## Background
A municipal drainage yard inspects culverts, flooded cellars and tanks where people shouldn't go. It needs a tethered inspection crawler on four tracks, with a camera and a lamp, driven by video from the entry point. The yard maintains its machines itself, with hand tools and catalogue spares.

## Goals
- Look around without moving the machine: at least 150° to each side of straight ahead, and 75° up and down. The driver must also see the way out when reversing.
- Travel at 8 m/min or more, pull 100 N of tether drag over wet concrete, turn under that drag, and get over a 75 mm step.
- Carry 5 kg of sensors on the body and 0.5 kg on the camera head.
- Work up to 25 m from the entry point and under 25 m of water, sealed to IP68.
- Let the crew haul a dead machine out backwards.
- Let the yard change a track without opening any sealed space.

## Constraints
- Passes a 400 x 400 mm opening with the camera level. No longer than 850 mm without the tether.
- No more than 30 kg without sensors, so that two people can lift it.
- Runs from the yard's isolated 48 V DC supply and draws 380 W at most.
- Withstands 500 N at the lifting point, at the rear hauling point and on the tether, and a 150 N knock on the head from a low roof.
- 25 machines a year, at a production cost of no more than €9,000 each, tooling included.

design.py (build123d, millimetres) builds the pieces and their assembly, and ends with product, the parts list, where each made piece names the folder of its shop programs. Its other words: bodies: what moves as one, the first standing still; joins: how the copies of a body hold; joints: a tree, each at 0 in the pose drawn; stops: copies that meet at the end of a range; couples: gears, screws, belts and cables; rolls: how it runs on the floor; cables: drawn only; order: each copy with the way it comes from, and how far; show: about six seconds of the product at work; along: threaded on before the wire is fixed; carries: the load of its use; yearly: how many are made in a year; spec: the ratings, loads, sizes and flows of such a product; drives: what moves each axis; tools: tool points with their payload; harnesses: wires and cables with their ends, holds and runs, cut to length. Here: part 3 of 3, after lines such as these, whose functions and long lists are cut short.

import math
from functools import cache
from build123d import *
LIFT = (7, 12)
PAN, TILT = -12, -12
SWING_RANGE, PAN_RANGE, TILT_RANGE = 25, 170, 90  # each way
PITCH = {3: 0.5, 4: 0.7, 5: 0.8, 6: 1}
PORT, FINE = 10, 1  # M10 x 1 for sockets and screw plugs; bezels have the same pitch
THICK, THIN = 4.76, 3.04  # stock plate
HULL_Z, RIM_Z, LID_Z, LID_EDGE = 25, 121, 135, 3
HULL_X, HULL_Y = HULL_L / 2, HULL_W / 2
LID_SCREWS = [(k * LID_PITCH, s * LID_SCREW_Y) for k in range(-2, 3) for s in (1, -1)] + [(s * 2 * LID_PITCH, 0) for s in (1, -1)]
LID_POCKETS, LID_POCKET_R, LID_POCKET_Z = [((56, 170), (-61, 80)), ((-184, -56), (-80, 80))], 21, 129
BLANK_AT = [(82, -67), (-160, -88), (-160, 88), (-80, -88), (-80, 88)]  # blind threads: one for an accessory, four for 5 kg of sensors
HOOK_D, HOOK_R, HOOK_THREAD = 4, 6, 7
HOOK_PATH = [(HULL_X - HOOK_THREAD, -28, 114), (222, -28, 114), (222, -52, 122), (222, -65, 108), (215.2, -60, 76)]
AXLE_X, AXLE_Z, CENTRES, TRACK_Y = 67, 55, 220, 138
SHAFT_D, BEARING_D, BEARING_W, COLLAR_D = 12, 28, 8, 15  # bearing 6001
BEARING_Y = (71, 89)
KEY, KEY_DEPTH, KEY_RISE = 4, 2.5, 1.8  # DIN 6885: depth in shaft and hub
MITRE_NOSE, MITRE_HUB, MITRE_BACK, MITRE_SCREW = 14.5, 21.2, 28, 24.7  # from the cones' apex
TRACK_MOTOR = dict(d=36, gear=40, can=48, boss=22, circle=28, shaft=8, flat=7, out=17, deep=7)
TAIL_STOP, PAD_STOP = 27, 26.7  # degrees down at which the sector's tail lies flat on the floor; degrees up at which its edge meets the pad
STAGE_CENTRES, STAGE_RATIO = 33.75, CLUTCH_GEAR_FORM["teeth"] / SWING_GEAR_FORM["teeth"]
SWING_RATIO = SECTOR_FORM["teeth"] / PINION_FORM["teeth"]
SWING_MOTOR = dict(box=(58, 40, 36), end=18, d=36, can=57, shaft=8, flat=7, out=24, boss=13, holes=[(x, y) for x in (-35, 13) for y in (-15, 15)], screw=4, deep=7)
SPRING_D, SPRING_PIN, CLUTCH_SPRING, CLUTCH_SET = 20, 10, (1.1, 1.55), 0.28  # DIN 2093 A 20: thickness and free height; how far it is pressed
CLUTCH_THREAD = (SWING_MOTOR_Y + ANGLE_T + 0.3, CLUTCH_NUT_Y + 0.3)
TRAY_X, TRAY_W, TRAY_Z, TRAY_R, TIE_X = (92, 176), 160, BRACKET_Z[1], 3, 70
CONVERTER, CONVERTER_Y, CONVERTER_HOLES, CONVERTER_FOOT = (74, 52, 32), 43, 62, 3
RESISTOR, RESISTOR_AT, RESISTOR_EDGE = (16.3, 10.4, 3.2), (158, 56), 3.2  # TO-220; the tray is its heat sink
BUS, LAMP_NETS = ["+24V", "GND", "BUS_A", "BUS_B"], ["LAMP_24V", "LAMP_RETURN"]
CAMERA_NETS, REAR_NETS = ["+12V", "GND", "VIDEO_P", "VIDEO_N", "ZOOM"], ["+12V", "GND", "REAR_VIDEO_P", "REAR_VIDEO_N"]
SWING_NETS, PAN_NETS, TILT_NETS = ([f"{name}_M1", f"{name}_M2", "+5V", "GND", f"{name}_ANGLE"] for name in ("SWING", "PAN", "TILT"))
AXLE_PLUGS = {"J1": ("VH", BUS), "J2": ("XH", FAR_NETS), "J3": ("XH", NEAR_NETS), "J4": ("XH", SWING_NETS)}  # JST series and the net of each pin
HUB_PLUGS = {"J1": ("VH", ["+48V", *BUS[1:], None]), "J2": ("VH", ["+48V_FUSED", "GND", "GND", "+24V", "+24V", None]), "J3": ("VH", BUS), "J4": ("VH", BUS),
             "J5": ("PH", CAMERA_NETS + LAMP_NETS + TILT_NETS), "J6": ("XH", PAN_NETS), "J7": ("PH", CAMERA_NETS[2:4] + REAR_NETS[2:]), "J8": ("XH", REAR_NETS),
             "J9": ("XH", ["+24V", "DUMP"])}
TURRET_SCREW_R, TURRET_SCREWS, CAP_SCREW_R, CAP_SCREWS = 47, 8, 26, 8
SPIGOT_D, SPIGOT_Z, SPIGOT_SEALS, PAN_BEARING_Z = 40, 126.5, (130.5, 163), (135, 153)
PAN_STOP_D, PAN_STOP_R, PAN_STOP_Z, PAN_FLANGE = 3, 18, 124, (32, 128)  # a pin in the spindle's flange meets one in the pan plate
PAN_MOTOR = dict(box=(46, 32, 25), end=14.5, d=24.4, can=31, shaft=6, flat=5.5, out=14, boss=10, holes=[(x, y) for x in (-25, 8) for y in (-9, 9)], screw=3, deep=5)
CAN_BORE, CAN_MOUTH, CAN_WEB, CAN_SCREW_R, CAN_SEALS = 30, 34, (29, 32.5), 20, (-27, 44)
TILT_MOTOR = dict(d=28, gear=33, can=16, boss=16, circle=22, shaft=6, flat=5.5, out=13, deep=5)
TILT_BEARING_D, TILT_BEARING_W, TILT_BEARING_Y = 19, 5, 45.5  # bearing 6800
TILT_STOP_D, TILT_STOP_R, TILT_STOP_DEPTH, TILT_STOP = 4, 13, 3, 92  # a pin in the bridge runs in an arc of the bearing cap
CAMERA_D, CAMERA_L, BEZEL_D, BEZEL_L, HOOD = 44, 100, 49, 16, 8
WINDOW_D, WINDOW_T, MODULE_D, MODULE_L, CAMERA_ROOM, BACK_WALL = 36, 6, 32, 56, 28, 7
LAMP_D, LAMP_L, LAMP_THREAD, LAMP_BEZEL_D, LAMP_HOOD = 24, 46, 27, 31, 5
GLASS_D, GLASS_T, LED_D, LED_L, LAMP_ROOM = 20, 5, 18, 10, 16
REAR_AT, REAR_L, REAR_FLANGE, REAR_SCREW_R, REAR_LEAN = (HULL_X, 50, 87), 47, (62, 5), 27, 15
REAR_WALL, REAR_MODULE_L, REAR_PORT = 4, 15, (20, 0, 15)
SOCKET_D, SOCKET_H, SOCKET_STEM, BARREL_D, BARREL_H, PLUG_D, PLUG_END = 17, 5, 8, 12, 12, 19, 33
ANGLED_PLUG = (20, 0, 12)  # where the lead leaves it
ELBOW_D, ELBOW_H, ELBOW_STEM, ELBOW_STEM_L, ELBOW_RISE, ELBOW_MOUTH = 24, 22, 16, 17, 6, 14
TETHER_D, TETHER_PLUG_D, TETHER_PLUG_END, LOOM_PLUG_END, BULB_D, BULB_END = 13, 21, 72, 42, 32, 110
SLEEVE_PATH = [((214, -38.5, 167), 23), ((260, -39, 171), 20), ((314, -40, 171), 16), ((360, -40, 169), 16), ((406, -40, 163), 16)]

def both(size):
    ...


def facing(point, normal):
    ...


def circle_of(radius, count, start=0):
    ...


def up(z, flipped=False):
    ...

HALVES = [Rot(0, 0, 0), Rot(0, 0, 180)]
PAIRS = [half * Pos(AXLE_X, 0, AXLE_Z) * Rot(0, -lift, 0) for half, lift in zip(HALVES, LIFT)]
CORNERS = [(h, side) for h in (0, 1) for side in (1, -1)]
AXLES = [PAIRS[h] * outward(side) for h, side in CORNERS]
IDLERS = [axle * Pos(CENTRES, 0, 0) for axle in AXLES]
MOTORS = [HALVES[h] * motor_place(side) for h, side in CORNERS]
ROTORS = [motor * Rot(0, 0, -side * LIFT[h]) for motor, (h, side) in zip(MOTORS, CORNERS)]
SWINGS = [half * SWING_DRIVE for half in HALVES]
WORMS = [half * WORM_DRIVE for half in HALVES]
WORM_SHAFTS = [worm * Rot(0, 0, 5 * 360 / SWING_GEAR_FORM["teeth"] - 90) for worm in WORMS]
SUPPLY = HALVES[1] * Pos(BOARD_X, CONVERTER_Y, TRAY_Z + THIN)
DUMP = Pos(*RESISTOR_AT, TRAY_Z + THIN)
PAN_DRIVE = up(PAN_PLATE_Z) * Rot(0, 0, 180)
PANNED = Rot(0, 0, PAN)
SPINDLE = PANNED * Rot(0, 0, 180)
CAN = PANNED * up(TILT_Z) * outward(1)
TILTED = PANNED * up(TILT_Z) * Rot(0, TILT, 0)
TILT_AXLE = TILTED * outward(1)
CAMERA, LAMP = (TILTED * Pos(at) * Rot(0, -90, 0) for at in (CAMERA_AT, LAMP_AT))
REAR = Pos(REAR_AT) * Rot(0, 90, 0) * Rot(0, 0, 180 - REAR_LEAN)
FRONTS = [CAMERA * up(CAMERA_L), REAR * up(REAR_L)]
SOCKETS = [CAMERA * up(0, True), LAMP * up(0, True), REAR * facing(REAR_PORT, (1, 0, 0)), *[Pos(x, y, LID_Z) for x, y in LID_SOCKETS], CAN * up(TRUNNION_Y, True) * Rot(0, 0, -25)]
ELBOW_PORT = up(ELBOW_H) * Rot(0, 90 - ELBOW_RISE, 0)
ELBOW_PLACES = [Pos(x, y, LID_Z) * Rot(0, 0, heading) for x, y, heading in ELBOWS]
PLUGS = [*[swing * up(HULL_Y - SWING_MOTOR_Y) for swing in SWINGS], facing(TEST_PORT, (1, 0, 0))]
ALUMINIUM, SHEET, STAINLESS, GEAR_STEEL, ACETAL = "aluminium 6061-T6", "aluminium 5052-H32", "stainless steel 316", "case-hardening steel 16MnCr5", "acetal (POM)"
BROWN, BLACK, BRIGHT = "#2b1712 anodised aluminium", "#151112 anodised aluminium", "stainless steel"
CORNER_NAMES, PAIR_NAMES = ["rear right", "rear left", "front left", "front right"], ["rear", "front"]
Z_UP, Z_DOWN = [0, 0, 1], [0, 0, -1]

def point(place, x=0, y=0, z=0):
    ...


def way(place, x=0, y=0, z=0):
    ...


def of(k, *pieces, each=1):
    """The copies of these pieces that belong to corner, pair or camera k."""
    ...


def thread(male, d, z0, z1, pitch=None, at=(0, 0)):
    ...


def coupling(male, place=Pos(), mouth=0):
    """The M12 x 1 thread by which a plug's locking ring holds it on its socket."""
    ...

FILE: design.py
def made(material, finish, *names, **more):
    return {name: {"folder": name.lower().replace(" ", "_"), "material": material, "finish": finish, **more} for name in names}


def bought(what, material, finish, grams, **more):
    return {"bought": what, "material": material, "finish": finish, "grams": grams, **more}


def standard(finish, parts):
    return {name: {"bought": what, "finish": finish} for name, what in parts.items()}


def gear_motor(name, what, motor, grams):
    holes = motor.get("holes") or [point(p)[:2] for p in circle_of(motor["circle"] / 2, 4, 45)]
    return {name: bought(what, "steel and zinc", "zinc steel", grams, threads=[thread(False, motor.get("screw", 3), 0, -motor["deep"], at=p) for p in holes]),
            f"{name} shaft": bought(what, "steel C45", "steel", motor["shaft"])}


def mating(socket, plug, contacts):
    form, grams = ("angled", 8) if plug == "Angled plug" else ("straight", 10)  # each plug's locking ring turns on its body
    return {socket: bought(f"wet-mate bulkhead connector, {contacts} contacts, M10 x 1", "brass", "brass", 16, threads=[thread(True, PORT, -SOCKET_STEM, 0, FINE), coupling(True)]),
            plug: bought(f"wet-mate moulded cable plug, {contacts} contacts, {form}", "polyurethane", "#3a3a3a plastic", grams, threads=[coupling(False)])}


# Socket, plug and contacts at each of the six places: no plug enters a socket that is wired otherwise
CONNECTORS = [("Camera socket-1", "Camera plug-1", 6), ("Lamp socket-1", "Lamp plug-1", 3), ("Socket-1", "Straight plug-1", 4),
              ("Video socket-1", "Video plug-1", 8), ("Socket-2", "Straight plug-2", 4), ("Tilt socket-1", "Angled plug-1", 5)]
elbow_threads = [thread(True, ELBOW_STEM, -ELBOW_STEM_L, -3, 1.5), coupling(True, ELBOW_PORT, ELBOW_MOUTH)]
pieces = {
    **made(ALUMINIUM, BROWN, "Hull", "Lid", "Inner plate", "Outer plate"),
    **made(ALUMINIUM, BLACK, "Cartridge", "Drive pulley", "Rod boss", "Strap block", "Turret base", "Turret cap", "Neck", "Tilt housing", "Socket cap", "Bearing cap", "Head bridge",
           "Inner boss", "Steady leg", "Tether anchor"),
    **made(ALUMINIUM, BLACK, "Camera housing", threads=[thread(True, CAMERA_D, CAMERA_L - BEZEL_L, CAMERA_L, FINE)]),
    **made(ALUMINIUM, BLACK, "Rear housing", threads=[thread(True, CAMERA_D, REAR_L - BEZEL_L, REAR_L, FINE)]),
    **made(ALUMINIUM, BLACK, "Camera bezel", threads=[thread(False, CAMERA_D, -BEZEL_L, -3, FINE)]),
    **made(ALUMINIUM, "#6f5c40 anodised aluminium", "Lamp housing", threads=[thread(True, LAMP_THREAD, LAMP_L - BEZEL_L, LAMP_L, FINE)]),
    **made(ALUMINIUM, "#6f5c40 anodised aluminium", "Lamp bezel", threads=[thread(False, LAMP_THREAD, -BEZEL_L, -3, FINE)]),
    **made(ALUMINIUM, "aluminium", "Motor bracket", "Swing bracket", "Pan plate"),
    **made(SHEET, "aluminium", "Tray"),
    **made(SHEET, BLACK, "Strap"),
    **made(STAINLESS, BRIGHT, "Cross rod"),  # from cold-drawn bar with a certified yield of at least 350 MPa
    **made(STAINLESS, BRIGHT, "Drive shaft", "Idler spacer", "Tension ring", "Torque ring", "Rod washer", "Pan spindle", "Pan spacer", "Tilt shaft", "Relief bracket"),
    **made("stainless spring steel 301", BRIGHT, "Relief rod"),
    **made(STAINLESS, BRIGHT, "Line hook", threads=[{"male": True, "d": HOOK_D, "pitch": PITCH[HOOK_D], "from": HOOK_PATH[0], "to": [HULL_X, *HOOK_PATH[0][1:]]}]),
    **made(ACETAL, "black plastic", "Outer bush", "Inner bush", "Swing collar", "Hub bush", "Idler", "Slider", "Steady bush"),
    **made(GEAR_STEEL, "blackened steel", "Swing sector", "Swing gear", "Clutch gear"),
    **made(GEAR_STEEL, "blackened steel", "Swing pinion", threads=[thread(True, SPRING_PIN, *CLUTCH_THREAD, FINE)]),
    **made("steel C45", "blackened steel", "Clutch plate"),
    **made("phosphor bronze", "bronze", "Pinion pin", "Clutch cone"),
    **made("brass C360", "brass", "Hub washer"),
    **made("acrylic", "clear", "Camera window"),
    **made("FR4", "green plastic", "Axle board", "Hub board"),

    # Stock flanges; the short cans and shafts, slow ratios and angle sensors are ordered options
    **gear_motor("Track motor", "planetary gear motor 36 mm, short can, 24 V, 25 W, 1.2 A, 120:1, 30 rpm, 3.8 N m, ball bearings, encoder", TRACK_MOTOR, 430),
    **gear_motor("Swing motor", "worm gear motor 24 V 13 rpm, 500:1, 6 N m, 1.4 A, 58 x 40, shaft 8 mm in ball bearings, magnetic angle sensor", SWING_MOTOR, 500),
    **gear_motor("Pan motor", "worm gear motor 12 V 6 rpm, 1.5 N m, 0.3 A, 46 x 32, shaft 6 mm, magnetic angle sensor", PAN_MOTOR, 155),
    **gear_motor("Tilt motor", "planetary gear motor 28 mm, flat can, 12 V, 0.2 A, 1500:1, 2 rpm, 1.2 N m (its gears bear three times that for a moment), magnetic angle sensor", TILT_MOTOR, 130),
    "Axle mitre gear": bought("mitre bevel gear, module 1.5, 24 teeth, hardened, bore 12 with keyway", "steel C45", "blackened steel", 65, threads=[{"male": False, "d": 4, "pitch": PITCH[4], "from": [SHAFT_D / 2 + KEY_RISE, 0, MITRE_SCREW], "to": [12, 0, MITRE_SCREW]}]),
    "Motor mitre gear": bought("mitre bevel gear, module 1.5, 24 teeth, hardened, D bore 8", "steel C45", "blackened steel", 60, threads=[{"male": False, "d": 4, "pitch": PITCH[4], "from": [3, 0, MITRE_SCREW], "to": [10, 0, MITRE_SCREW]}]),
    "Track belt": bought("timing belt T10, 40 wide, endless, 750 long, 75 teeth, rough rubber backing", "rubber", "#3d3d3b rubber", 280),
    "Converter": bought("DC/DC converter 48 V (30 to 60) to 24 V, 15 A, potted, with leads", "aluminium", "aluminium", 280),
    "Brake resistor": bought("thick-film power resistor 10 ohm, 50 W, TO-220, insulated", "ceramic", "black plastic", 2),
    "Clutch lining": bought("friction lining for torque limiters, 35 x 13.65 x 1, dry", "phenolic laminate", "brown plastic", 1.3),
    "Clutch spring": bought("disc spring DIN 2093 A, 20 x 10.2 x 1.1, 1.55 high when free, set to 1.27 for 1300 N", "spring steel", "blackened spring steel", 2),
    "Cone spring": bought("disc spring DIN 2093 C, 20 x 10.2 x 0.5, 254 N", "spring steel", "blackened spring steel", 0.9, flexible=True),
    "Pinion bush": bought("sintered bronze bush ISO 2795 8 x 12 x 8, oiled", "sintered bronze", "bronze", 3.4),
    "Cartridge shim": bought("shim ring DIN 988 35 x 45 x 1", "steel DC01", "steel", 4.9),
    "Camera module": bought("colour zoom camera module 12 V 2 W, balanced video, zoom and focus by one serial wire", "aluminium and glass", "black plastic", 75),
    "Rear camera module": bought("colour board camera 12 V 2 W with LED ring, balanced video", "aluminium and glass", "grey plastic", 20),
    "LED module": bought("LED module 24 V 5 W with reflector and driver", "aluminium", "chrome", 6),
    "Lamp glass": bought("borosilicate window 20 x 5", "glass", "clear", 3.5),
    **{name: piece for socket, plug, contacts in CONNECTORS for name, piece in mating(socket[:-2], plug[:-2], contacts).items()},
    "Tether elbow": bought("wet-mate angled bulkhead connector, 4 contacts, 10 A, M16 x 1.5", STAINLESS, BRIGHT, 95, threads=elbow_threads),
    "Loom elbow": bought("wet-mate angled bulkhead connector, 12 contacts, M16 x 1.5", "aluminium", BLACK, 45, threads=elbow_threads),
    "Loom plug": bought("wet-mate moulded cable plug, 12 contacts, with locking sleeve", "polyurethane", "black plastic", 14, threads=[coupling(False, mouth=ELBOW_MOUTH)]),
    "Tether plug": bought("wet-mate moulded cable plug, 4 contacts, 10 A, with locking sleeve", "polyurethane", "black plastic", 40, threads=[coupling(False, mouth=ELBOW_MOUTH)]),
    "Tether sleeve": bought("cable splice kit: flexible polyurethane potting resin with its mould", "resin", "#f0560a plastic", 120),
    "Lashing": bought("glass-filament tape, 8 wide", "fabric", "#f0560a plastic", 2),
    "Eye bolt": bought("eye bolt M6 x 8, stainless A4", STAINLESS, BRIGHT, 25, threads=[thread(True, 6, -8, 0)]),
    "Screw plug": bought("screw plug DIN908 M10x1, stainless, hexagon socket 5", STAINLESS, BRIGHT, 7.3, threads=[thread(True, PORT, -8, -1.5, FINE)]),
    "Plug seal": bought("bonded seal M10, 10.7 x 16 x 1.5, nitrile, 400 bar", "stainless steel 316", "blackened steel", 1.2),
    "Lid seal": bought("O-ring 344 x 3.53, NBR 70 Shore A", "rubber NBR", "black rubber", 13),
    "Lip seal": bought("rotary shaft seal 12 x 22 x 7, type A, nbr", "rubber NBR", "black rubber", 4.1),
    "Pan seal": bought("rotary shaft seal 15 x 24 x 7, type AS with dust lip, nbr", "rubber NBR", "black rubber", 4.3),
    "Bore circlip": bought("bore circlip DIN 472 28 x 1.2, groove 29.4 x 1.3", "spring steel", "blackened spring steel", 1.8, flexible=True),
    "Cartridge circlip": bought("shaft circlip DIN 471 35 x 1.5, groove 33 x 1.6", "spring steel", "blackened spring steel", 4.1, flexible=True),
    "Pulley circlip": bought("shaft circlip DIN 471 11 x 1, groove 10.5 x 1.1, stainless", "stainless spring steel 301", BRIGHT, 0.4, flexible=True),
    "Pan circlip": bought("shaft circlip DIN 471 15 x 1, groove 14.3 x 1.1", "spring steel", "blackened spring steel", 0.7, flexible=True),
    "Cone circlip": bought("bore circlip DIN 472 21 x 1, groove 22 x 1.1", "spring steel", "blackened spring steel", 1, flexible=True),
    "Flange pin": bought("slotted spring pin ISO 8752 5 x 10, stainless, 5.4 across when free", "stainless spring steel 301", BRIGHT, 0.9),
    "Gear key": bought("parallel key DIN6885 A 4 x 4 x 10, stainless", STAINLESS, BRIGHT, 1.1),
    "Pulley key": bought("parallel key DIN6885 A 4 x 4 x 16, stainless", STAINLESS, BRIGHT, 1.9),
    "Thrust washer": bought("PTFE washer 10.2 x 16 x 1", "PTFE", "white plastic", 0.3),
    **standard("black rubber", {"Spigot O-ring": "ORING 36.8x2", "Shaft O-ring": "ORING 12x2", "Cap O-ring": "ORING 30.8x2", "Tilt O-ring": "ORING 10x2", "Window O-ring": "ORING 36x2",
                                "Swing O-ring": "ORING 40.8x2", "Pan O-ring": "ORING 15x2",
                                "Lamp O-ring": "ORING 20x1.5", "Socket O-ring": "ORING 11x1.5", "Elbow O-ring": "ORING 19x1.5", "Module O-ring": "ORING 28x2"}),
    **standard("blackened stainless steel", {"Block screw": "ISO7380 M5x16", "Steady screw": "ISO7380 M4x16", "Anchor screw": "ISO4762 M6x16"}),

    **standard(BRIGHT, {  # screws and nuts are A4 and go in with medium thread locker; the idlers' bearings are stainless and sealed (2RS)
        **{f"{where} bearing {ring}": f"BEARING {size}" for where, size in (("Axle", 6001), ("Idler", 6001), ("Pan", 6902), ("Tilt", 6800)) for ring in ("inner", "outer")},
        "Lid washer": "ISO7089 M5", "Lid screw": "ISO4762 M5x25", "Grease plug": "ISO4026 M3x4", "Axle gear screw": "ISO4026 M4x4", "Motor gear screw": "ISO4026 M4x6",
        "Track motor screw": "ISO4762 M3x10", "Swing bracket screw": "ISO4762 M5x20", "Swing motor screw": "ISO4762 M4x12", "Swing gear screw": "ISO4026 M4x6",
        "Clutch nut": "ISO4035 M10x1", "Resistor screw": "ISO4762 M3x6", "Spindle pin": "ISO2338 3x8", "Pan stop pin": "ISO2338 3x10", "Tilt stop pin": "ISO2338 4x12",
        "Cartridge screw": "ISO4762 M4x10", "Hub screw": "ISO4762 M6x12", "Inner tension screw": "ISO4762 M4x14", "Outer tension screw": "ISO4762 M4x12",
        "Rod screw": "ISO4762 M6x14", "Strap screw": "ISO4762 M5x16", "Blanking screw": "ISO7380 M4x6", "Head blanking screw": "ISO7380 M4x6",
        "Tray screw": "ISO7380 M5x25", "Standoff": "STANDOFF M3x12", "Board screw": "ISO4762 M3x6", "Converter screw": "ISO4762 M3x6", "Turret screw": "ISO7380 M4x16",
        "Cap screw": "ISO4762 M4x12", "Pan plate screw": "ISO4762 M4x12", "Pan motor screw": "ISO10642 M3x8", "Neck screw": "ISO4762 M4x35", "Head set screw": "ISO4026 M5x8",
        "Housing screw": "ISO4762 M3x10", "Tilt motor screw": "ISO10642 M3x8", "Clamp screw": "ISO4762 M4x14", "Rear housing screw": "ISO4762 M3x12",
        "Elbow nut": "ISO4035 M16x1.5", "Relief screw": "ISO4762 M5x20", "Relief set screw": "ISO4026 M5x6"}),
}

# ---- Bodies, joints and drives
bodies, joints, couples, drives, joins, stops = {"hull": ["Hull-1"]}, [], [], [], [], []


def hinge(name, on, moves, place, z, axis=None, **more):
    joints.append({"name": name, "type": "hinge", "on": on, "moves": moves, "at": point(place, z=z), "axis": axis or way(place, z=1), **more})


def join(how, firsts, seconds):
    joins.extend([a, b, how] for a, b in zip(firsts, seconds * len(firsts)))


for h, pair in enumerate(PAIR_NAMES):
    bodies[f"{pair} pair"] = (of(h, "Swing sector", "Swing collar", "Cross rod")
                             + of(h, "Cartridge", "Swing O-ring", "Lip seal", "Bore circlip", "Cartridge shim", "Cartridge circlip", "Inner plate", "Outer plate", "Track belt", "Hub bush",
                                  "Idler spacer", "Inner boss", "Torque ring", "Rod boss", "Tension ring", "Rod washer", "Rod screw", "Slider", "Strap block", "Strap", each=2)
                             + of(h, "Shaft O-ring", "Grease plug", "Axle bearing outer", "Idler bearing inner", "Strap screw", "Flange pin",
                                  "Inner tension screw", "Outer tension screw", each=4)
                             + of(h, "Cartridge screw", "Block screw", each=8))
    bodies[f"{pair} pinion"] = of(h, "Swing pinion", "Clutch gear", "Clutch spring", "Clutch nut") + of(h, "Clutch plate", "Clutch lining", each=2)
    bodies[f"{pair} worm wheel"] = of(h, "Swing motor shaft", "Swing gear", "Swing gear screw")
    hinge(f"{pair} swing", "hull", f"{pair} pair", AXLES[2 * h + 1], 0, range=[-SWING_RANGE - LIFT[h], SWING_RANGE - LIFT[h]])
    hinge(f"{pair} pinion", "hull", f"{pair} pinion", SWINGS[h], 0)
    hinge(f"{pair} worm wheel", "hull", f"{pair} worm wheel", WORMS[h], 0)
    stops += [{"joint": f"{pair} swing", "at": angle - LIFT[h], "between": [f"Swing sector-{h + 1}", "Hull-1"]} for angle in (-TAIL_STOP, PAD_STOP)]
    couples.append({"follows": f"{pair} pinion", "drive": f"{pair} swing", "ratio": SWING_RATIO, "between": of(h, "Swing pinion", "Swing sector")})
    couples.append({"follows": f"{pair} worm wheel", "drive": f"{pair} pinion", "ratio": -STAGE_RATIO, "between": of(h, "Swing gear", "Clutch gear")})
    drives.append({"joint": f"{pair} swing", "by": of(h, "Swing motor", "Swing motor shaft"), "rated": 48, "peak": 54, "speed": 6.5})
    join("press", of(h, "Pinion pin"), ["Hull-1"])
    join("press", of(h, "Pinion bush"), of(h, "Swing bracket"))
    join("glue", of(h, "Clutch lining", each=2), of(h, "Clutch gear"))

for k, (corner, (h, side)) in enumerate(zip(CORNER_NAMES, CORNERS)):
    bodies[f"{corner} axle"] = (of(k, "Drive shaft", "Gear key", "Pulley key", "Axle mitre gear", "Axle gear screw", "Drive pulley", "Hub washer", "Hub screw")
                                + of(k, "Axle bearing inner", "Pulley circlip", each=2))
    bodies[f"{corner} idler"] = of(k, "Idler") + of(k, "Idler bearing outer", each=2)
    bodies[f"{corner} rotor"] = of(k, "Track motor shaft", "Motor mitre gear", "Motor gear screw")
    hinge(f"{corner} track", "hull", f"{corner} axle", AXLES[k], BEARING_Y[1], [0, -1, 0])  # geared to the hull, but its bearings sit in the swinging cartridge
    hinge(f"{corner} idler", f"{PAIR_NAMES[h]} pair", f"{corner} idler", IDLERS[k], TRACK_Y, [0, -1, 0])
    hinge(f"{corner} rotor", "hull", f"{corner} rotor", MOTORS[k], 0)
    couples.append({"follows": f"{corner} rotor", "drive": f"{corner} track", "ratio": side * (2 * h - 1), "between": of(k, "Motor mitre gear", "Axle mitre gear")})
    couples.append({"follows": f"{corner} idler", "drive": f"{corner} track", "between": of(k, "Idler", "Drive pulley"), "belt": f"Track belt-{k + 1}"})
    drives.append({"joint": f"{corner} track", "by": of(k, "Track motor", "Track motor shaft"), "rated": 3.6, "peak": 6, "speed": 180})
    join("press", of(k, "Outer bush", "Inner bush"), ["Hull-1"])
    join("press", of(k, "Lip seal"), of(k, "Cartridge"))  # lip seals are 0.2 over their bore when free
    join("press", of(k, "Axle bearing inner", each=2), of(k, "Drive shaft"))
    join("press", of(k, "Idler bearing outer", each=2), of(k, "Idler"))
    join("press", of(k, "Flange pin", each=2), of(k, "Cartridge"))  # drawn closed; they grip the inner plate too
    join("press", of(k, "Hub bush"), of(k, "Outer plate"))
    join("glue", of(k, "Grease plug", each=2), of(k, "Cartridge"))  # screwed in with thread sealant, which a hex key undoes

CONE_CLUTCH = ("Clutch cone", "Cone spring", "Cone circlip")
bodies["pan"] = (of(0, "Pan spindle", "Pan motor shaft", "Neck", "Head set screw", "Tilt housing", "Socket cap", "Bearing cap", "Tilt motor", "Tilt O-ring", "Thrust washer", "Angled plug",
                    "Pan spacer", "Pan circlip", "Spindle pin", "Tilt bearing outer", "Tilt socket", *CONE_CLUTCH)
                 + of(0, "Pan bearing inner", "Neck screw", "Cap O-ring", each=2) + of(0, "Tilt motor screw", each=4) + of(0, "Housing screw", each=8) + of(5, "Socket O-ring"))
bodies["head"] = (of(0, "Head bridge", "Tilt shaft", "Tilt motor shaft", "Camera housing", "Camera bezel", "Camera window", "Window O-ring", "Camera module", "Module O-ring",
                     "Lamp housing", "Lamp bezel", "Lamp glass", "Lamp O-ring", "LED module", "Camera socket", "Camera plug", "Lamp socket", "Lamp plug",
                     "Tilt bearing inner", "Tilt stop pin", "Steady leg", "Steady bush")
                  + of(0, "Clamp screw", "Socket O-ring", "Steady screw", "Head blanking screw", each=2) + of(1, "Head set screw", *CONE_CLUTCH))
hinge("pan", "hull", "pan", PANNED, PAN_BEARING_Z[1], range=[-PAN_RANGE - PAN, PAN_RANGE - PAN])
hinge("tilt", "pan", "head", CAN, TILT_BEARING_Y, range=[-TILT_RANGE - TILT, TILT_RANGE - TILT])
stops += [{"joint": "pan", "at": angle - PAN, "between": of(0, "Spindle pin", "Pan stop pin")} for angle in both(180 - math.degrees(math.asin(PAN_STOP_D / PAN_STOP_R)))]
stops += [{"joint": "tilt", "at": angle - TILT, "between": of(0, "Tilt stop pin", "Bearing cap")} for angle in both(TILT_STOP + 1)]
drives.append({"joint": "pan", "by": of(0, "Pan motor", "Pan motor shaft"), "rated": 1.5, "peak": 2.2, "speed": 35})
drives.append({"joint": "tilt", "by": of(0, "Tilt motor", "Tilt motor shaft"), "rated": 1.2, "peak": 1.8, "speed": 12})
join("press", of(0, "Spindle pin", "Pan stop pin", "Tilt stop pin", "Steady bush"), of(0, "Pan spindle", "Pan plate", "Head bridge", "Steady leg"))
join("press", of(0, "Pan bearing outer", each=2), ["Turret base-1"])
join("press", ["Pan seal-1"], ["Turret cap-1"])
join("press", ["Tilt bearing inner-1"], ["Tilt shaft-1"])
for board, h in enumerate((0, 1, 0)):
    join("press", of(board, "Standoff", each=4), of(h, "Tray"))  # self-clinching: the sheet flows into an undercut
join("clamp", of(0, "Camera housing", "Lamp housing"), ["Head bridge-1"])
join("glue", ["LED module-1"], ["Lamp housing-1"])  # thermal adhesive takes its heat into the housing
join("glue", of(0, "Tether anchor", "Tether plug"), ["Tether sleeve-1"])  # the resin is cast round braid, thimble and splices, up to the plug
join("tie", ["Lashing-1"] * 2, of(0, "Relief rod", "Tether sleeve"))


# ---- Order of assembly
def put(names, direction=None, travel=30, **more):
    return {"put": names, **({"from": direction, "travel": travel} if direction else {}), **more}


def each_of(names, direction, travel=30):
    return [put([name], direction, travel) for name in names]


def group(name, *steps):
    return {"group": name, "steps": list(steps)}


def bearing(where, k):
    return of(k, f"{where} bearing inner", f"{where} bearing outer")


def fit_socket(k):
    out = way(SOCKETS[k], z=1)
    return [group(f"socket {k + 1}", put([CONNECTORS[k][0]]), put(of(k, "Socket O-ring"), way(SOCKETS[k], z=-1), 12)), put([f"@socket {k + 1}"], out, 15)]


def close_camera(k, module):
    return each_of([*of(k, "Module O-ring"), module, *of(k, "Window O-ring", "Camera window", "Camera bezel")], way(FRONTS[k], z=1), 70)


def from_inside(names, sideways):
    """Lowered into the hull, then moved sideways onto its place."""
    return put(names, path=[sideways, [0, 0, 120]])


order = [put(["Hull-1"])]
for k, axle in enumerate(AXLES):
    order += [put(of(k, "Outer bush"), way(axle, z=1), 15), from_inside(of(k, "Inner bush"), way(axle, z=-15))]
order += [put(of(h, "Pinion pin"), way(swing, z=1)) for h, swing in enumerate(SWINGS)]
order += [step for k, plug in enumerate(PLUGS) for step in each_of(of(k, "Plug seal", "Screw plug"), way(plug, z=1), 15)]
order += [*each_of(["Line hook-1", "Eye bolt-2"], [1, 0, 0], 15),
          put(["Rear housing-1"], [1, 0, 0]), put(of(0, "Rear housing screw", each=4), [1, 0, 0], 60), *fit_socket(2), *close_camera(1, "Rear camera module-1")]

for k, (corner, axle) in enumerate(zip(CORNER_NAMES, AXLES)):
    out, inward = way(axle, z=1), way(axle, z=-1)
    order += [
        group(f"{corner} shaft", put(of(k, "Drive shaft")), put(bearing("Axle", 2 * k), inward), put(bearing("Axle", 2 * k + 1), out, 85)),  # pressed on by their inner rings
        group(f"{corner} cartridge", put(of(k, "Cartridge")), *each_of(of(k, "Shaft O-ring", each=2) + of(k, "Lip seal"), out), put(of(k, "Swing O-ring"), inward),
              put([f"@{corner} shaft"], inward, 110), put(of(k, "Bore circlip"), inward),
              put(of(2 * k, "Grease plug"), way(axle, x=-1), 10), put(of(2 * k + 1, "Grease plug"), way(axle, x=1), 10),
              put(of(k, "Inner plate"), out, 60), put(of(k, "Flange pin", each=2), out), put(of(k, "Cartridge screw", each=4), out),
              put(of(k, "Slider", "Strap block", "Torque ring"), out),
              put(of(k, "Block screw", each=4), inward), put(of(k, "Inner boss"), inward), put(of(k, "Inner tension screw", each=2), inward)),
        put([f"@{corner} cartridge"], out, 80)]
    if k % 2 == 0:
        order.append(put(of(k // 2, "Cross rod"), inward, 80))

for k, axle in enumerate(AXLES):
    order += [from_inside([name], way(axle, z=-32)) for name in of(k // 2, "Swing collar" if k % 2 else "Swing sector") + of(k, "Cartridge shim", "Cartridge circlip")]
    order += [from_inside(of(k, "Gear key"), way(axle, x=8)), from_inside(of(k, "Axle mitre gear"), way(axle, z=-22)), from_inside(of(k, "Axle gear screw"), way(axle, x=15))]

for h, (pair, half) in enumerate(zip(PAIR_NAMES, HALVES)):
    out, inward, back, ahead = way(half, y=1), way(half, y=-1), way(half, x=1), way(half, x=-1)
    order += [
        group(f"{pair} motors", put(of(h, "Motor bracket")), *[put(of(k, "Track motor", "Track motor shaft"), back) for k in (2 * h, 2 * h + 1)],
              put(of(h, "Track motor screw", each=8), ahead), put(of(h, "Motor mitre gear", each=2), ahead),
              *[put(of(k, "Motor gear screw"), way(ROTORS[k], x=1)) for k in (2 * h, 2 * h + 1)]),
        from_inside([f"@{pair} motors"], way(half, x=4.8)),
        group(f"{pair} clutch gear", put(of(h, "Clutch gear")), put(of(2 * h, "Clutch lining"), out), put(of(2 * h + 1, "Clutch lining"), inward)),
        group(f"{pair} clutch", put(of(h, "Swing pinion")),
              *each_of([*of(2 * h, "Clutch plate"), f"@{pair} clutch gear", *of(2 * h + 1, "Clutch plate"), *of(h, "Clutch spring", "Clutch nut")], inward)),
        group(f"{pair} swing drive", put(of(h, "Swing bracket")), put(of(h, "Pinion bush"), inward), put(of(h, "Swing motor", "Swing motor shaft"), inward),
              put(of(h, "Swing motor screw", each=4), out), put(of(h, "Swing gear"), out), put(of(h, "Swing gear screw"), way(WORM_SHAFTS[h], x=1)), put([f"@{pair} clutch"], out)),
        from_inside([f"@{pair} swing drive"], way(half, y=-11)), put(of(h, "Swing bracket screw", each=2), Z_UP, 100)]
for h, pair in enumerate(PAIR_NAMES):
    order += [
        group(f"{pair} tray", put(of(h, "Tray")), put(of(h, "Standoff", each=4) + of(2, "Standoff", each=4) * (h == 0), Z_DOWN)),
        put([f"@{pair} tray"], Z_UP, 60), put(of(h, "Tray screw", each=2), Z_UP, 80),
        put(of(h, "Axle board"), Z_UP, 50), put(of(h, "Board screw", each=4), Z_UP, 50)]
order += [*each_of(of(0, "Brake resistor", "Resistor screw", "Converter"), Z_UP, 50), put(of(0, "Converter screw", each=2), Z_UP, 50), put(["Hub board-1"], Z_UP, 50), put(of(2, "Board screw", each=4), Z_UP, 50)]

for k, (corner, axle) in enumerate(zip(CORNER_NAMES, AXLES)):
    out, inward = way(axle, z=1), way(axle, z=-1)
    order += [
        put(of(2 * k, "Pulley circlip"), out, 45), put(of(k, "Pulley key"), way(axle, x=1), 10), *each_of(of(k, "Drive pulley") + of(2 * k + 1, "Pulley circlip"), out, 55),
        group(f"{corner} idler", put(of(k, "Idler")), put(bearing("Idler", 2 * k), inward), put(of(k, "Idler spacer"), out), put(bearing("Idler", 2 * k + 1), out)),
        put([f"@{corner} idler"], out, 55), put(of(k, "Track belt"), out, 55),
        group(f"{corner} outer plate", put(of(k, "Outer plate")), put(of(k, "Hub bush", "Rod boss"), out), put(of(k, "Tension ring"), inward),
              put(of(k, "Outer tension screw", each=2), out)),
        put([f"@{corner} outer plate"], out), put(of(k, "Hub washer", "Rod washer"), out), put(of(k, "Hub screw", "Rod screw"), out),
        put(of(k, "Strap"), way(PAIRS[k // 2], z=1), 40), put(of(k, "Strap screw", each=2), out)]

right, left = way(CAN, z=1), way(CAN, z=-1)
order += [
    group("turret cap", put(["Turret cap-1"]), *each_of(of(0, "Pan O-ring", each=2) + ["Pan seal-1"], Z_UP), put(["Spigot O-ring-2"], Z_DOWN)),  # packed with grease
    group("pan spindle", put(["Pan spindle-1"]), put(["Spindle pin-1"], way(SPINDLE, x=1), 10), *each_of(of(0, *CONE_CLUTCH), Z_DOWN)),
    group("turret", put(["Turret base-1"]), put(["Spigot O-ring-1"], Z_DOWN), put(bearing("Pan", 0), Z_UP, 40), put(["Pan spacer-1"], Z_UP), put(bearing("Pan", 1), Z_UP),
          put(["@pan spindle"], Z_DOWN, 90), put(["Pan circlip-1"], Z_UP, 50), put(["@turret cap"], Z_UP, 50), put(of(0, "Cap screw", each=CAP_SCREWS), Z_UP)),
    group("pan drive", put(["Pan plate-1"]), put(["Pan stop pin-1"], Z_UP), put(of(0, "Pan motor", "Pan motor shaft"), Z_DOWN), put(of(0, "Pan motor screw", each=4), Z_UP)),
    group("relief arm", put(["Relief bracket-1"]), put(["Relief rod-1"], [1, 0, 0]), put(["Relief set screw-1"], Z_UP)),
    group("tether elbow", put(["Tether elbow-1"]), put(["Elbow O-ring-1"], Z_DOWN)),
    group("loom elbow", put(["Loom elbow-1"]), put(["Elbow O-ring-2"], Z_DOWN)),
    group("lid", put(["Lid-1"]), put(["@turret"], Z_UP), put(of(0, "Turret screw", each=TURRET_SCREWS), Z_UP), put(["@pan drive"], Z_DOWN), put(of(0, "Pan plate screw", each=4), Z_DOWN),
          put(["@tether elbow"], Z_UP), put(["@loom elbow"], Z_UP), put(of(0, "Elbow nut", each=2), Z_DOWN), *fit_socket(3), *fit_socket(4), put(["Eye bolt-1"], Z_UP), put(of(0, "Blanking screw", each=len(BLANK_AT)), Z_UP)),
    put(["Lid seal-1"], Z_UP), put(["@lid"], Z_UP, 60), put(of(0, "Lid washer", each=len(LID_SCREWS)), Z_UP), put(of(0, "Lid screw", each=len(LID_SCREWS)), Z_UP),

    group("tilt shaft", put(["Tilt shaft-1"]), put(bearing("Tilt", 0), right), *each_of(of(1, *CONE_CLUTCH), left)),
    group("bearing cap", put(["Bearing cap-1"]), *each_of(["Tilt O-ring-1", "Cap O-ring-2", "@tilt shaft"], left)),
    group("socket cap", put(["Socket cap-1"]), put(["Cap O-ring-1"], right), *fit_socket(5)),
    group("tilt drive", put(["Tilt housing-1"]), put(of(0, "Tilt motor", "Tilt motor shaft"), left, 80), put(of(0, "Tilt motor screw", each=4), right),
          put(["@bearing cap"], right), put(of(1, "Housing screw", each=4), right), put(["@socket cap"], left), put(of(0, "Housing screw", each=4), left),
          put(["Neck-1"], Z_DOWN), put(of(0, "Neck screw", each=2), Z_DOWN, 50)),
    put(["@tilt drive"], Z_UP), put(["Head set screw-1"], way(SPINDLE, x=1)),
    group("bridge", put(["Head bridge-1"]), put(["Tilt stop pin-1"], right, 15), put(of(0, "Head blanking screw", each=2), right, 15)),
    *each_of(["Thrust washer-1", "@bridge"], right), put(["Head set screw-2"], way(TILT_AXLE, y=1), 15),
    group("steady", put(["Steady leg-1"]), put(["Steady bush-1"], left)), put(["@steady"], left), put(of(0, "Steady screw", each=2), left),
    group("camera", put(["Camera housing-1"]), *fit_socket(0), *close_camera(0, "Camera module-1")),
    group("lamp", put(["Lamp housing-1"]), *fit_socket(1), *each_of(of(0, "LED module", "Lamp O-ring", "Lamp glass", "Lamp bezel"), way(LAMP, z=1))),
    *each_of(["@camera", "@lamp"], way(CAMERA, z=1), 90), put(of(0, "Clamp screw", each=2), way(TILTED, z=1)),

    *[put([plug], way(socket, z=1), 15) for (_, plug, _), socket in zip(CONNECTORS, SOCKETS)],
    put(["Loom plug-1"], way(ELBOW_PLACES[1] * ELBOW_PORT, z=1), 15),
    group("termination", put(of(0, "Tether anchor", "Tether plug")), put(["Tether sleeve-1"], in_place="poured")),
    put(["@termination"], way(ELBOW_PLACES[0] * ELBOW_PORT, z=1), 15), put(of(0, "Anchor screw", each=2), Z_UP),
    put(["@relief arm"], [0, -1, 0], 15), put(of(0, "Relief screw", each=2), Z_UP), put(["Lashing-1"], in_place="wound")]

# ---- Wiring
SUPPLY_WIRE, POWER_WIRE, MOTOR_WIRE, SIGNAL_WIRE, FINE_WIRE = (f"AWG{gauge} silicone" for gauge in (16, 18, 22, 26, 28))
COLOURS = ["red", "black", "yellow", "green", "white", "blue", "orange", "brown", "violet", "grey", "pink", "turquoise"]
TETHER_AMPS, SUPPLY_AMPS, BUS_AMPS, TRACK_AMPS, SWING_AMPS, PAN_AMPS, DUMP_AMPS = 4.9, 8.4, 3.8, 1.2, 1.4, 0.3, 2.6
CAMERA_AMPS, LAMP_AMPS, TILT_AMPS, VIDEO_AMPS = [0.17, 0.17, 0.01, 0.01, 0.01], [0.21, 0.21], [0.2, 0.2, 0.01, 0.01, 0.01], [0.01] * 4
TETHER_NETS, SUPPLY_NETS, VIDEO_NETS = ([net for net in HUB_PLUGS[ref][1] if net] for ref in ("J1", "J2", "J7"))
HEAD_AMPS = CAMERA_AMPS + LAMP_AMPS + TILT_AMPS
REAR_CABLE_D, SERVICE_LOOP = 5, 250
PAN_HOLD, PAN_HELD = [112, 26, LID_POCKET_Z - 2], 80  # the pan lead is glued to the lid this far from its motor, which keeps its slack from the swing gears
TETHER_PORT, LOOM_PORT = (place * ELBOW_PORT for place in ELBOW_PLACES)
harnesses = []


def end(on, place, by="lead", **more):
    """A lead that leaves a piece along the z of a place."""
    return {"on": on, "by": by, "at": point(place), "out": way(place, z=1), "row": way(place, y=1), **more}


def header(ref, board="Hub board-1", **more):
    return {"board": board, "ref": ref, **more}


def socket_tail(k, **more):
    return end(CONNECTORS[k][0], SOCKETS[k] * up(-SOCKET_STEM, True), **more)


def socket_plug(k):
    (socket, plug, contacts), place = CONNECTORS[k], up(PLUG_END) if k < 5 else facing(ANGLED_PLUG, (1, 0, 0))
    return end(socket, SOCKETS[k] * place, f"M12 {contacts}", drawn=plug)  # wet-mate plugs with an M12 locking ring


def worm_tail(motor):
    return Pos(motor["end"] - motor["box"][0] - motor["can"] + 5, -motor["d"] / 2, -motor["box"][2] / 2) * Rot(90, 0, 0)


def coil(top, bottom, radius, turns):
    """Points of slack laid in clockwise turns, starting on the right."""
    count = round(8 * turns)
    return [list(Vector(top) + (Vector(bottom) - Vector(top)) * k / count + Vector(0, radius).rotate(Axis.Z, -45 * k)) for k in range(count + 1)]


def motor_wires(amps):
    return [(MOTOR_WIRE, amps)] * 2 + [(SIGNAL_WIRE, 0.02)] * 4


def bus_wires(amps, size=POWER_WIRE):
    return [(size, amps)] * 2 + [(MOTOR_WIRE, 0.05)] * 2


def wires(a, b, nets, sizes, first=1, colours=COLOURS):
    return [[net, f"{a}.{k + 1}", f"{b}.{k + first}", f"{size} {colour}", amps] for k, (net, (size, amps), colour) in enumerate(zip(nets, sizes, colours))]


def cable(kind, d, a, b, nets, amps, first=1):
    return {"kind": kind, "d": d, "from": a, "to": b, "cores": [[net, str(k + 1), str(k + first), COLOURS[k], amps[k]] for k, net in enumerate(nets)]}


def inner_lead(name, after, a, b, length, via, nets, sizes, **more):
    harnesses.append({"name": name, "after": after, "ends": {"a": a, "b": b}, **more, "runs": [{"via": ["a", length, *via, "b"], "cover": "twisted"}], "wires": wires("a", "b", nets, sizes)})


encoder = facing((TRACK_MOTOR["d"] / 2 - 1, 0, 4 - TRACK_MOTOR["gear"] - TRACK_MOTOR["can"]), (1, 0, 0))
for k, (corner, (h, side)) in enumerate(zip(CORNER_NAMES, CORNERS)):
    ref, colour, length, via = ("J2", "red", 120, [(184, 30, 92), (184, -10, 104), (176, -33, 113)]) if side > 0 else ("J3", "white", 72, [(184, -45, 98), (177, -55, 112)])
    inner_lead(f"{corner} motor lead", f"Board screw-{4 * h + 4}", end(f"Track motor-{k + 1}", MOTORS[k] * encoder), header(ref, f"Axle board-{h + 1}", keyed=f"{colour} housing"),
               length, [point(HALVES[h], *p) for p in via], AXLE_PLUGS[ref][1], motor_wires(TRACK_AMPS))
for h, half in enumerate(HALVES):  # each swing motor's tail lies at the other end's board
    inner_lead(f"{PAIR_NAMES[1 - h]} swing lead", f"Board screw-{4 * h + 4}", end(f"Swing motor-{2 - h}", WORMS[1 - h] * worm_tail(SWING_MOTOR)),
               header("J4", f"Axle board-{h + 1}"), 75, [point(half, 76, -34, 98), point(half, 91, -51, 112)], SWING_NETS, motor_wires(SWING_AMPS))
inner_lead("rear bus", "Board screw-12", header("J3"), header("J1", "Axle board-1"), 52, [[110, -21, 119]], BUS, bus_wires(BUS_AMPS))
inner_lead("resistor lead", "Board screw-12", end("Brake resistor-1", DUMP * Pos(RESISTOR[0] - RESISTOR_EDGE, 0, 2) * Rot(0, 90, 0), "solder", pitch=5.08, after="Brake resistor-1"), header("J9"),
           68, [[185, 56, 92], [179, 55, 111]], HUB_PLUGS["J9"][1], motor_wires(DUMP_AMPS))
harnesses.append({
    "name": "spine", "after": "Board screw-12",
    "ends": {"hub": header("J4"), "axle": header("J1", "Axle board-2"), "feed": header("J2"), "converter": end("Converter-1", SUPPLY * Pos(-CONVERTER[0] / 2, 0, 10) * Rot(0, -90, 0))},
    "holds": {name: {"tie": f"Tray-{h + 1}", "at": point(HALVES[h], TIE_X, 0, TRAY_Z + THIN + 3.8), "along": [1, 0, 0]} for h, name in enumerate(PAIR_NAMES)},
    "runs": [["hub", 80, [92, 34, 117], [84, 22, 96], "rear"], ["feed", 105, [91, 52, 117], [84, 40, 92], [86, 14, 84], "rear"], {"via": ["rear", 141, "front"], "cover": "braid"},
             ["front", 80, [-84, 16, 94], [-92, 33, 117], "axle"], ["front", 70, [-86, -14, 84], [-82, -36, 87], "converter"]],
    "wires": wires("hub", "axle", BUS, bus_wires(BUS_AMPS)) + wires("feed", "converter", SUPPLY_NETS, [(SUPPLY_WIRE, TETHER_AMPS), *[(POWER_WIRE, SUPPLY_AMPS / 2)] * 4])})

# The lid's tails get their housings after threading. Each has a service loop over the boards, so that the lid stands on edge beside the hull while they are plugged in.
for name, tail, ref, via, sizes in (
        ("tether", end("Tether elbow-1", ELBOW_PLACES[0] * up(-ELBOW_STEM_L, True), pitch=3), "J1",
         [[134, -46, 103], [156, -54, 106], [154, -76, 108], [122, -78, 112], [104, -56, 117], [110, -30, 123], [138, -28, 122]], bus_wires(TETHER_AMPS, SUPPLY_WIRE)),
        ("loom", end("Loom elbow-1", ELBOW_PLACES[1] * up(-ELBOW_STEM_L, True), pitch=1.1), "J5",
         [[134, 0, 103], [118, 26, 104], [124, 56, 106], [150, 56, 106], [156, 28, 108], [140, 8, 116], [112, 10, 118]], [(FINE_WIRE, a) for a in HEAD_AMPS]),
        ("video", socket_tail(3), "J7", [[148, 46, 113], [118, 50, 116], [92, 42, 125], [88, 20, 125], [112, 2, 125], [140, 16, 122], [162, 18, 116]], [(SIGNAL_WIRE, a) for a in VIDEO_AMPS]),
        ("rear camera", socket_tail(4), "J8", [[136, 58, 113], [118, 40, 121], [128, 22, 119], [160, 28, 119], [182, 40, 114], [182, 68, 116], [166, 74, 116]], [(SIGNAL_WIRE, a) for a in CAMERA_AMPS])):
    inner_lead(f"{name} tail", "Lid seal-1", tail, header(ref, fitted_in_place=True), SERVICE_LOOP, via, HUB_PLUGS[ref][1], sizes)
inner_lead("pan lead", "Lid seal-1", end("Pan motor-1", PAN_DRIVE * worm_tail(PAN_MOTOR)), header("J6"), PAN_HELD,
           [[64, 30, 110], [88, 28, 124], "glue", SERVICE_LOOP - PAN_HELD, [140, 34, 113], [164, 54, 120], [158, 76, 122], [128, 74, 120]], PAN_NETS, motor_wires(PAN_AMPS),
           holds={"glue": {"by": "glue", "on": "Lid-1", "at": PAN_HOLD, "along": [1, 0, 0]}})

for k, unit, housing, z, length, slack, nets, amps in (  # the socket goes in first; its tails reach out of the front, are soldered there, and coil up behind the module
        (0, "Camera module", CAMERA, CAMERA_L - WINDOW_T - MODULE_L, 115, coil((0, 0, 31), (0, 0, 15), 9, 1.5), CAMERA_NETS, CAMERA_AMPS),
        (1, "LED module", LAMP, LAMP_L - GLASS_T - LED_L, 70, coil((0, 0, 25), (0, 0, 14), 5, 1.5), LAMP_NETS, LAMP_AMPS),
        (2, "Rear camera module", REAR, REAR_L - WINDOW_T - REAR_MODULE_L, 60, [(-6, 5, 16), (-9, -2, 11), (-2, -9, 9), (4, -4, 13)], REAR_NETS, CAMERA_AMPS)):
    inner_lead(f"{unit} lead", f"@socket {k + 1}", end(f"{unit}-1", housing * up(z, True), "solder", pitch=2), socket_tail(k), length,
               [point(housing, *p) for p in slack], nets, [(FINE_WIRE, a) for a in amps])
inner_lead("tilt motor lead", "Tilt motor-1", end("Tilt motor-1", CAN * Pos(8, 0) * up(CAN_WEB[0] - TILT_MOTOR["gear"] - TILT_MOTOR["can"], True)), socket_tail(5, by="solder", pitch=1.5),
           60, [point(CAN, *p) for p in coil((0, 0, -24), (0, 0, -24), 8, 1)[3:]], TILT_NETS, [(FINE_WIRE, a) for a in TILT_AMPS])

# The jackets of the head's three leads are moulded into their plugs, and take the pull. Bound together, they make a springy coil between the head and the lid.
harnesses += [
    {"name": "head loom",
     "ends": {"camera": socket_plug(0), "lamp": socket_plug(1), "tilt": socket_plug(5), "lid": end("Loom elbow-1", LOOM_PORT * up(LOOM_PLUG_END), "M12 12", drawn="Loom plug-1")},
     "holds": {"fork": {"at": point(TILTED, 88, 58, 4), "along": way(TILTED, 0, 1, -0.5)}},
     "runs": [{"via": ["camera", 72, "fork"], "cover": "shrink"}, {"via": ["lamp", 134, "fork"], "cover": "shrink"},
              ["tilt", 230, [43, -60, 216], [85, -25, 236], "fork"],
              {"via": ["fork", 400, *coil((130, 32, 246), (112, 40, 174), 25, 2), "lid"], "cover": "spiral"}],
     "cables": [cable("5x0.14 screened twisted pair polyurethane robot cable", 4, "camera", "lid", CAMERA_NETS, CAMERA_AMPS),
                cable("2x0.14 polyurethane robot cable", 3, "lamp", "lid", LAMP_NETS, LAMP_AMPS, 6),
                cable("5x0.14 polyurethane robot cable", 3.6, "tilt", "lid", TILT_NETS, TILT_AMPS, 8)]},
    {"name": "rear leads",
     "ends": {"branch": end("Tether sleeve-1", TETHER_PORT * facing((0, 12, BULB_END - 6), (0, 1, 1)), "mould"), "video": socket_plug(3), "camera": socket_plug(2), "lid": socket_plug(4)},
     "holds": {"meet": {"at": [209, 55, 200], "along": [-1, -0.15, 0.1]}, "part": {"at": [185, 52, 201], "along": [-1, -0.1, -0.1]}},
     "runs": [["branch", 132, [246, 2, 173], [246, 35, 186], "meet"], ["camera", 80, [234, 66, 175], "meet"], {"via": ["meet", 24.3, "part"], "cover": "orange tape"},
              ["part", 50, "video"], ["part", 58, "lid"]],
     "cables": [cable("2x2x0.14 twisted pair cable", REAR_CABLE_D, "branch", "video", VIDEO_NETS, VIDEO_AMPS), cable("2x2x0.14 twisted pair cable", REAR_CABLE_D, "camera", "lid", REAR_NETS, CAMERA_AMPS)]},
    {"name": "tether",
     "ends": {"robot": end("Tether sleeve-1", facing(SLEEVE_PATH[-1][0], (1, 0, -0.3)), "mould"), "surface": {"by": "open", "at": [580, -44, TETHER_D / 2], "out": [-1, 0, 0]}},
     "runs": [["robot", 255, [444, -42, 134], [476, -44, 74], [515, -44, 22], "surface"]],
     "cables": [cable("8x1.5 grey polyurethane cable with aramid braid", TETHER_D, "robot", "surface", TETHER_NETS + VIDEO_NETS, [a for _, a in bus_wires(TETHER_AMPS)] + VIDEO_AMPS)]}]  # two cores of 1.5 and three screened pairs

# ---- The whole
product = {
    "name": "Tethered four-track inspection crawler", "yearly": 25,
    "pieces": pieces, "bodies": bodies, "joins": joins, "joints": joints, "stops": stops, "couples": couples, "drives": drives, "order": order, "harnesses": harnesses,
    "rolls": {"along": [-1, 0, 0], "wheels": [[f"{corner} track", f"Drive pulley-{k + 1}"] for k, corner in enumerate(CORNER_NAMES)]},
    "tools": [{"on": "Camera window-1", "at": point(FRONTS[0]), "payload_kg": 0.5}, {"on": "Lid-1", "at": [-120, 0, LID_Z], "payload_kg": 5}],
    # 48 V, 4.9 A rated and 7.8 A at most: from the surface unit (10 A), whose latching stop button cuts it, by 30 m of tether to hub J1, a 10 A fuse with a surge diode behind it, and J2.
    # 24 V, 8.4 A rated and 12.9 A of 15 with every bridge at its limit: from the converter by the spine to two contacts of hub J2; on to the axle boards (hub J3, J4) and, fused at 0.5 A, the lamp.
    # Braking: above 26 V a chopper on the hub switches the brake resistor (J9) across the 24 V. The regulators there bear 42 V, the surge diode clamps at 39.
    # 12 V, 1 A twice: regulators on the hub, one for both cameras and one for pan and tilt. 5 V, 1 A: a regulator on each board, for logic and sensors.
    # Track motors and encoders: a DRV8871 each, limited to 2.1 A, at axle J2 and J3, by the motor leads. Without power or commands a relay drops and shorts their windings.
    # Swing motors and angle sensors: a DRV8871 limited to 1.8 A at axle J4, by the swing leads. The worms hold up to the clutches' setting.
    # Pan motor and angle sensor: a DRV8871 at hub J6, by the pan lead. After a clutch has slipped, swing, pan or tilt runs to a stop to zero its sensor.
    # Tilt motor and angle sensor (DRV8871), lamp (dimming MOSFET), camera and its zoom line: hub J5, by loom tail and head loom.
    # Rear camera: hub J8. Both video pairs leave at J7 for the tether's branch, by the rear leads.
    # Inclinometer and pressure sensor sit on the hub. All three boards share the tether's RS-485 pair.
    "cables": [{"d": 3, "finish": "#d9642a plastic", "through": [  # recovery line, spliced through the rear eye
        ["hull", [266, -20, 103], [-1, 0.5, 0.3]], ["hull", [235.8, -16, 112], [0, -1, 0]], ["hull", [266, -24, 103], [1, 0, -0.35]],
        ["hull", [365, -36, 50], [1, 0, -0.65]], ["hull", [470, -32, 1.5], [1, 0, 0]]]}],
    "carries": [{"on": ["Lid-1"], "newtons": 50}],
    "show": [{"move": {"roll": 150, "front swing": 13, "rear swing": 18}, "seconds": 1.3},
             {"move": {"roll": 300, "front swing": -12, "rear swing": -7}, "seconds": 1.3},
             {"light": True, "seconds": 0.3},
             {"move": {"pan": 100, "tilt": 45}, "seconds": 1.2},
             {"move": {"pan": -75, "tilt": -25}, "seconds": 1.5},
             {"move": {"pan": 0, "tilt": 0, "front swing": 0, "rear swing": 0}, "seconds": 1}],
    "spec": {"grams": 26000, "volts": 48, "watts": 380, "ip": 68,
             "loads": [{"on": "Eye bolt-1", "newtons": 500, "way": Z_UP}, {"on": "Eye bolt-2", "newtons": 500, "way": [1, 0, 0]},
                       {"on": "Tether anchor-1", "newtons": 500, "way": [1, 0, 0]},  # hauled by its tether
                       *[{"on": f"{name} housing-1", "newtons": 150, "way": [1, 0, 0]} for name in ("Tilt", "Camera", "Lamp")],  # the head meets a low roof
                       *[{"joint": f"{pair} swing", "newton_metres": 77} for pair in PAIR_NAMES]]},  # a landing, at which the clutch slips
}
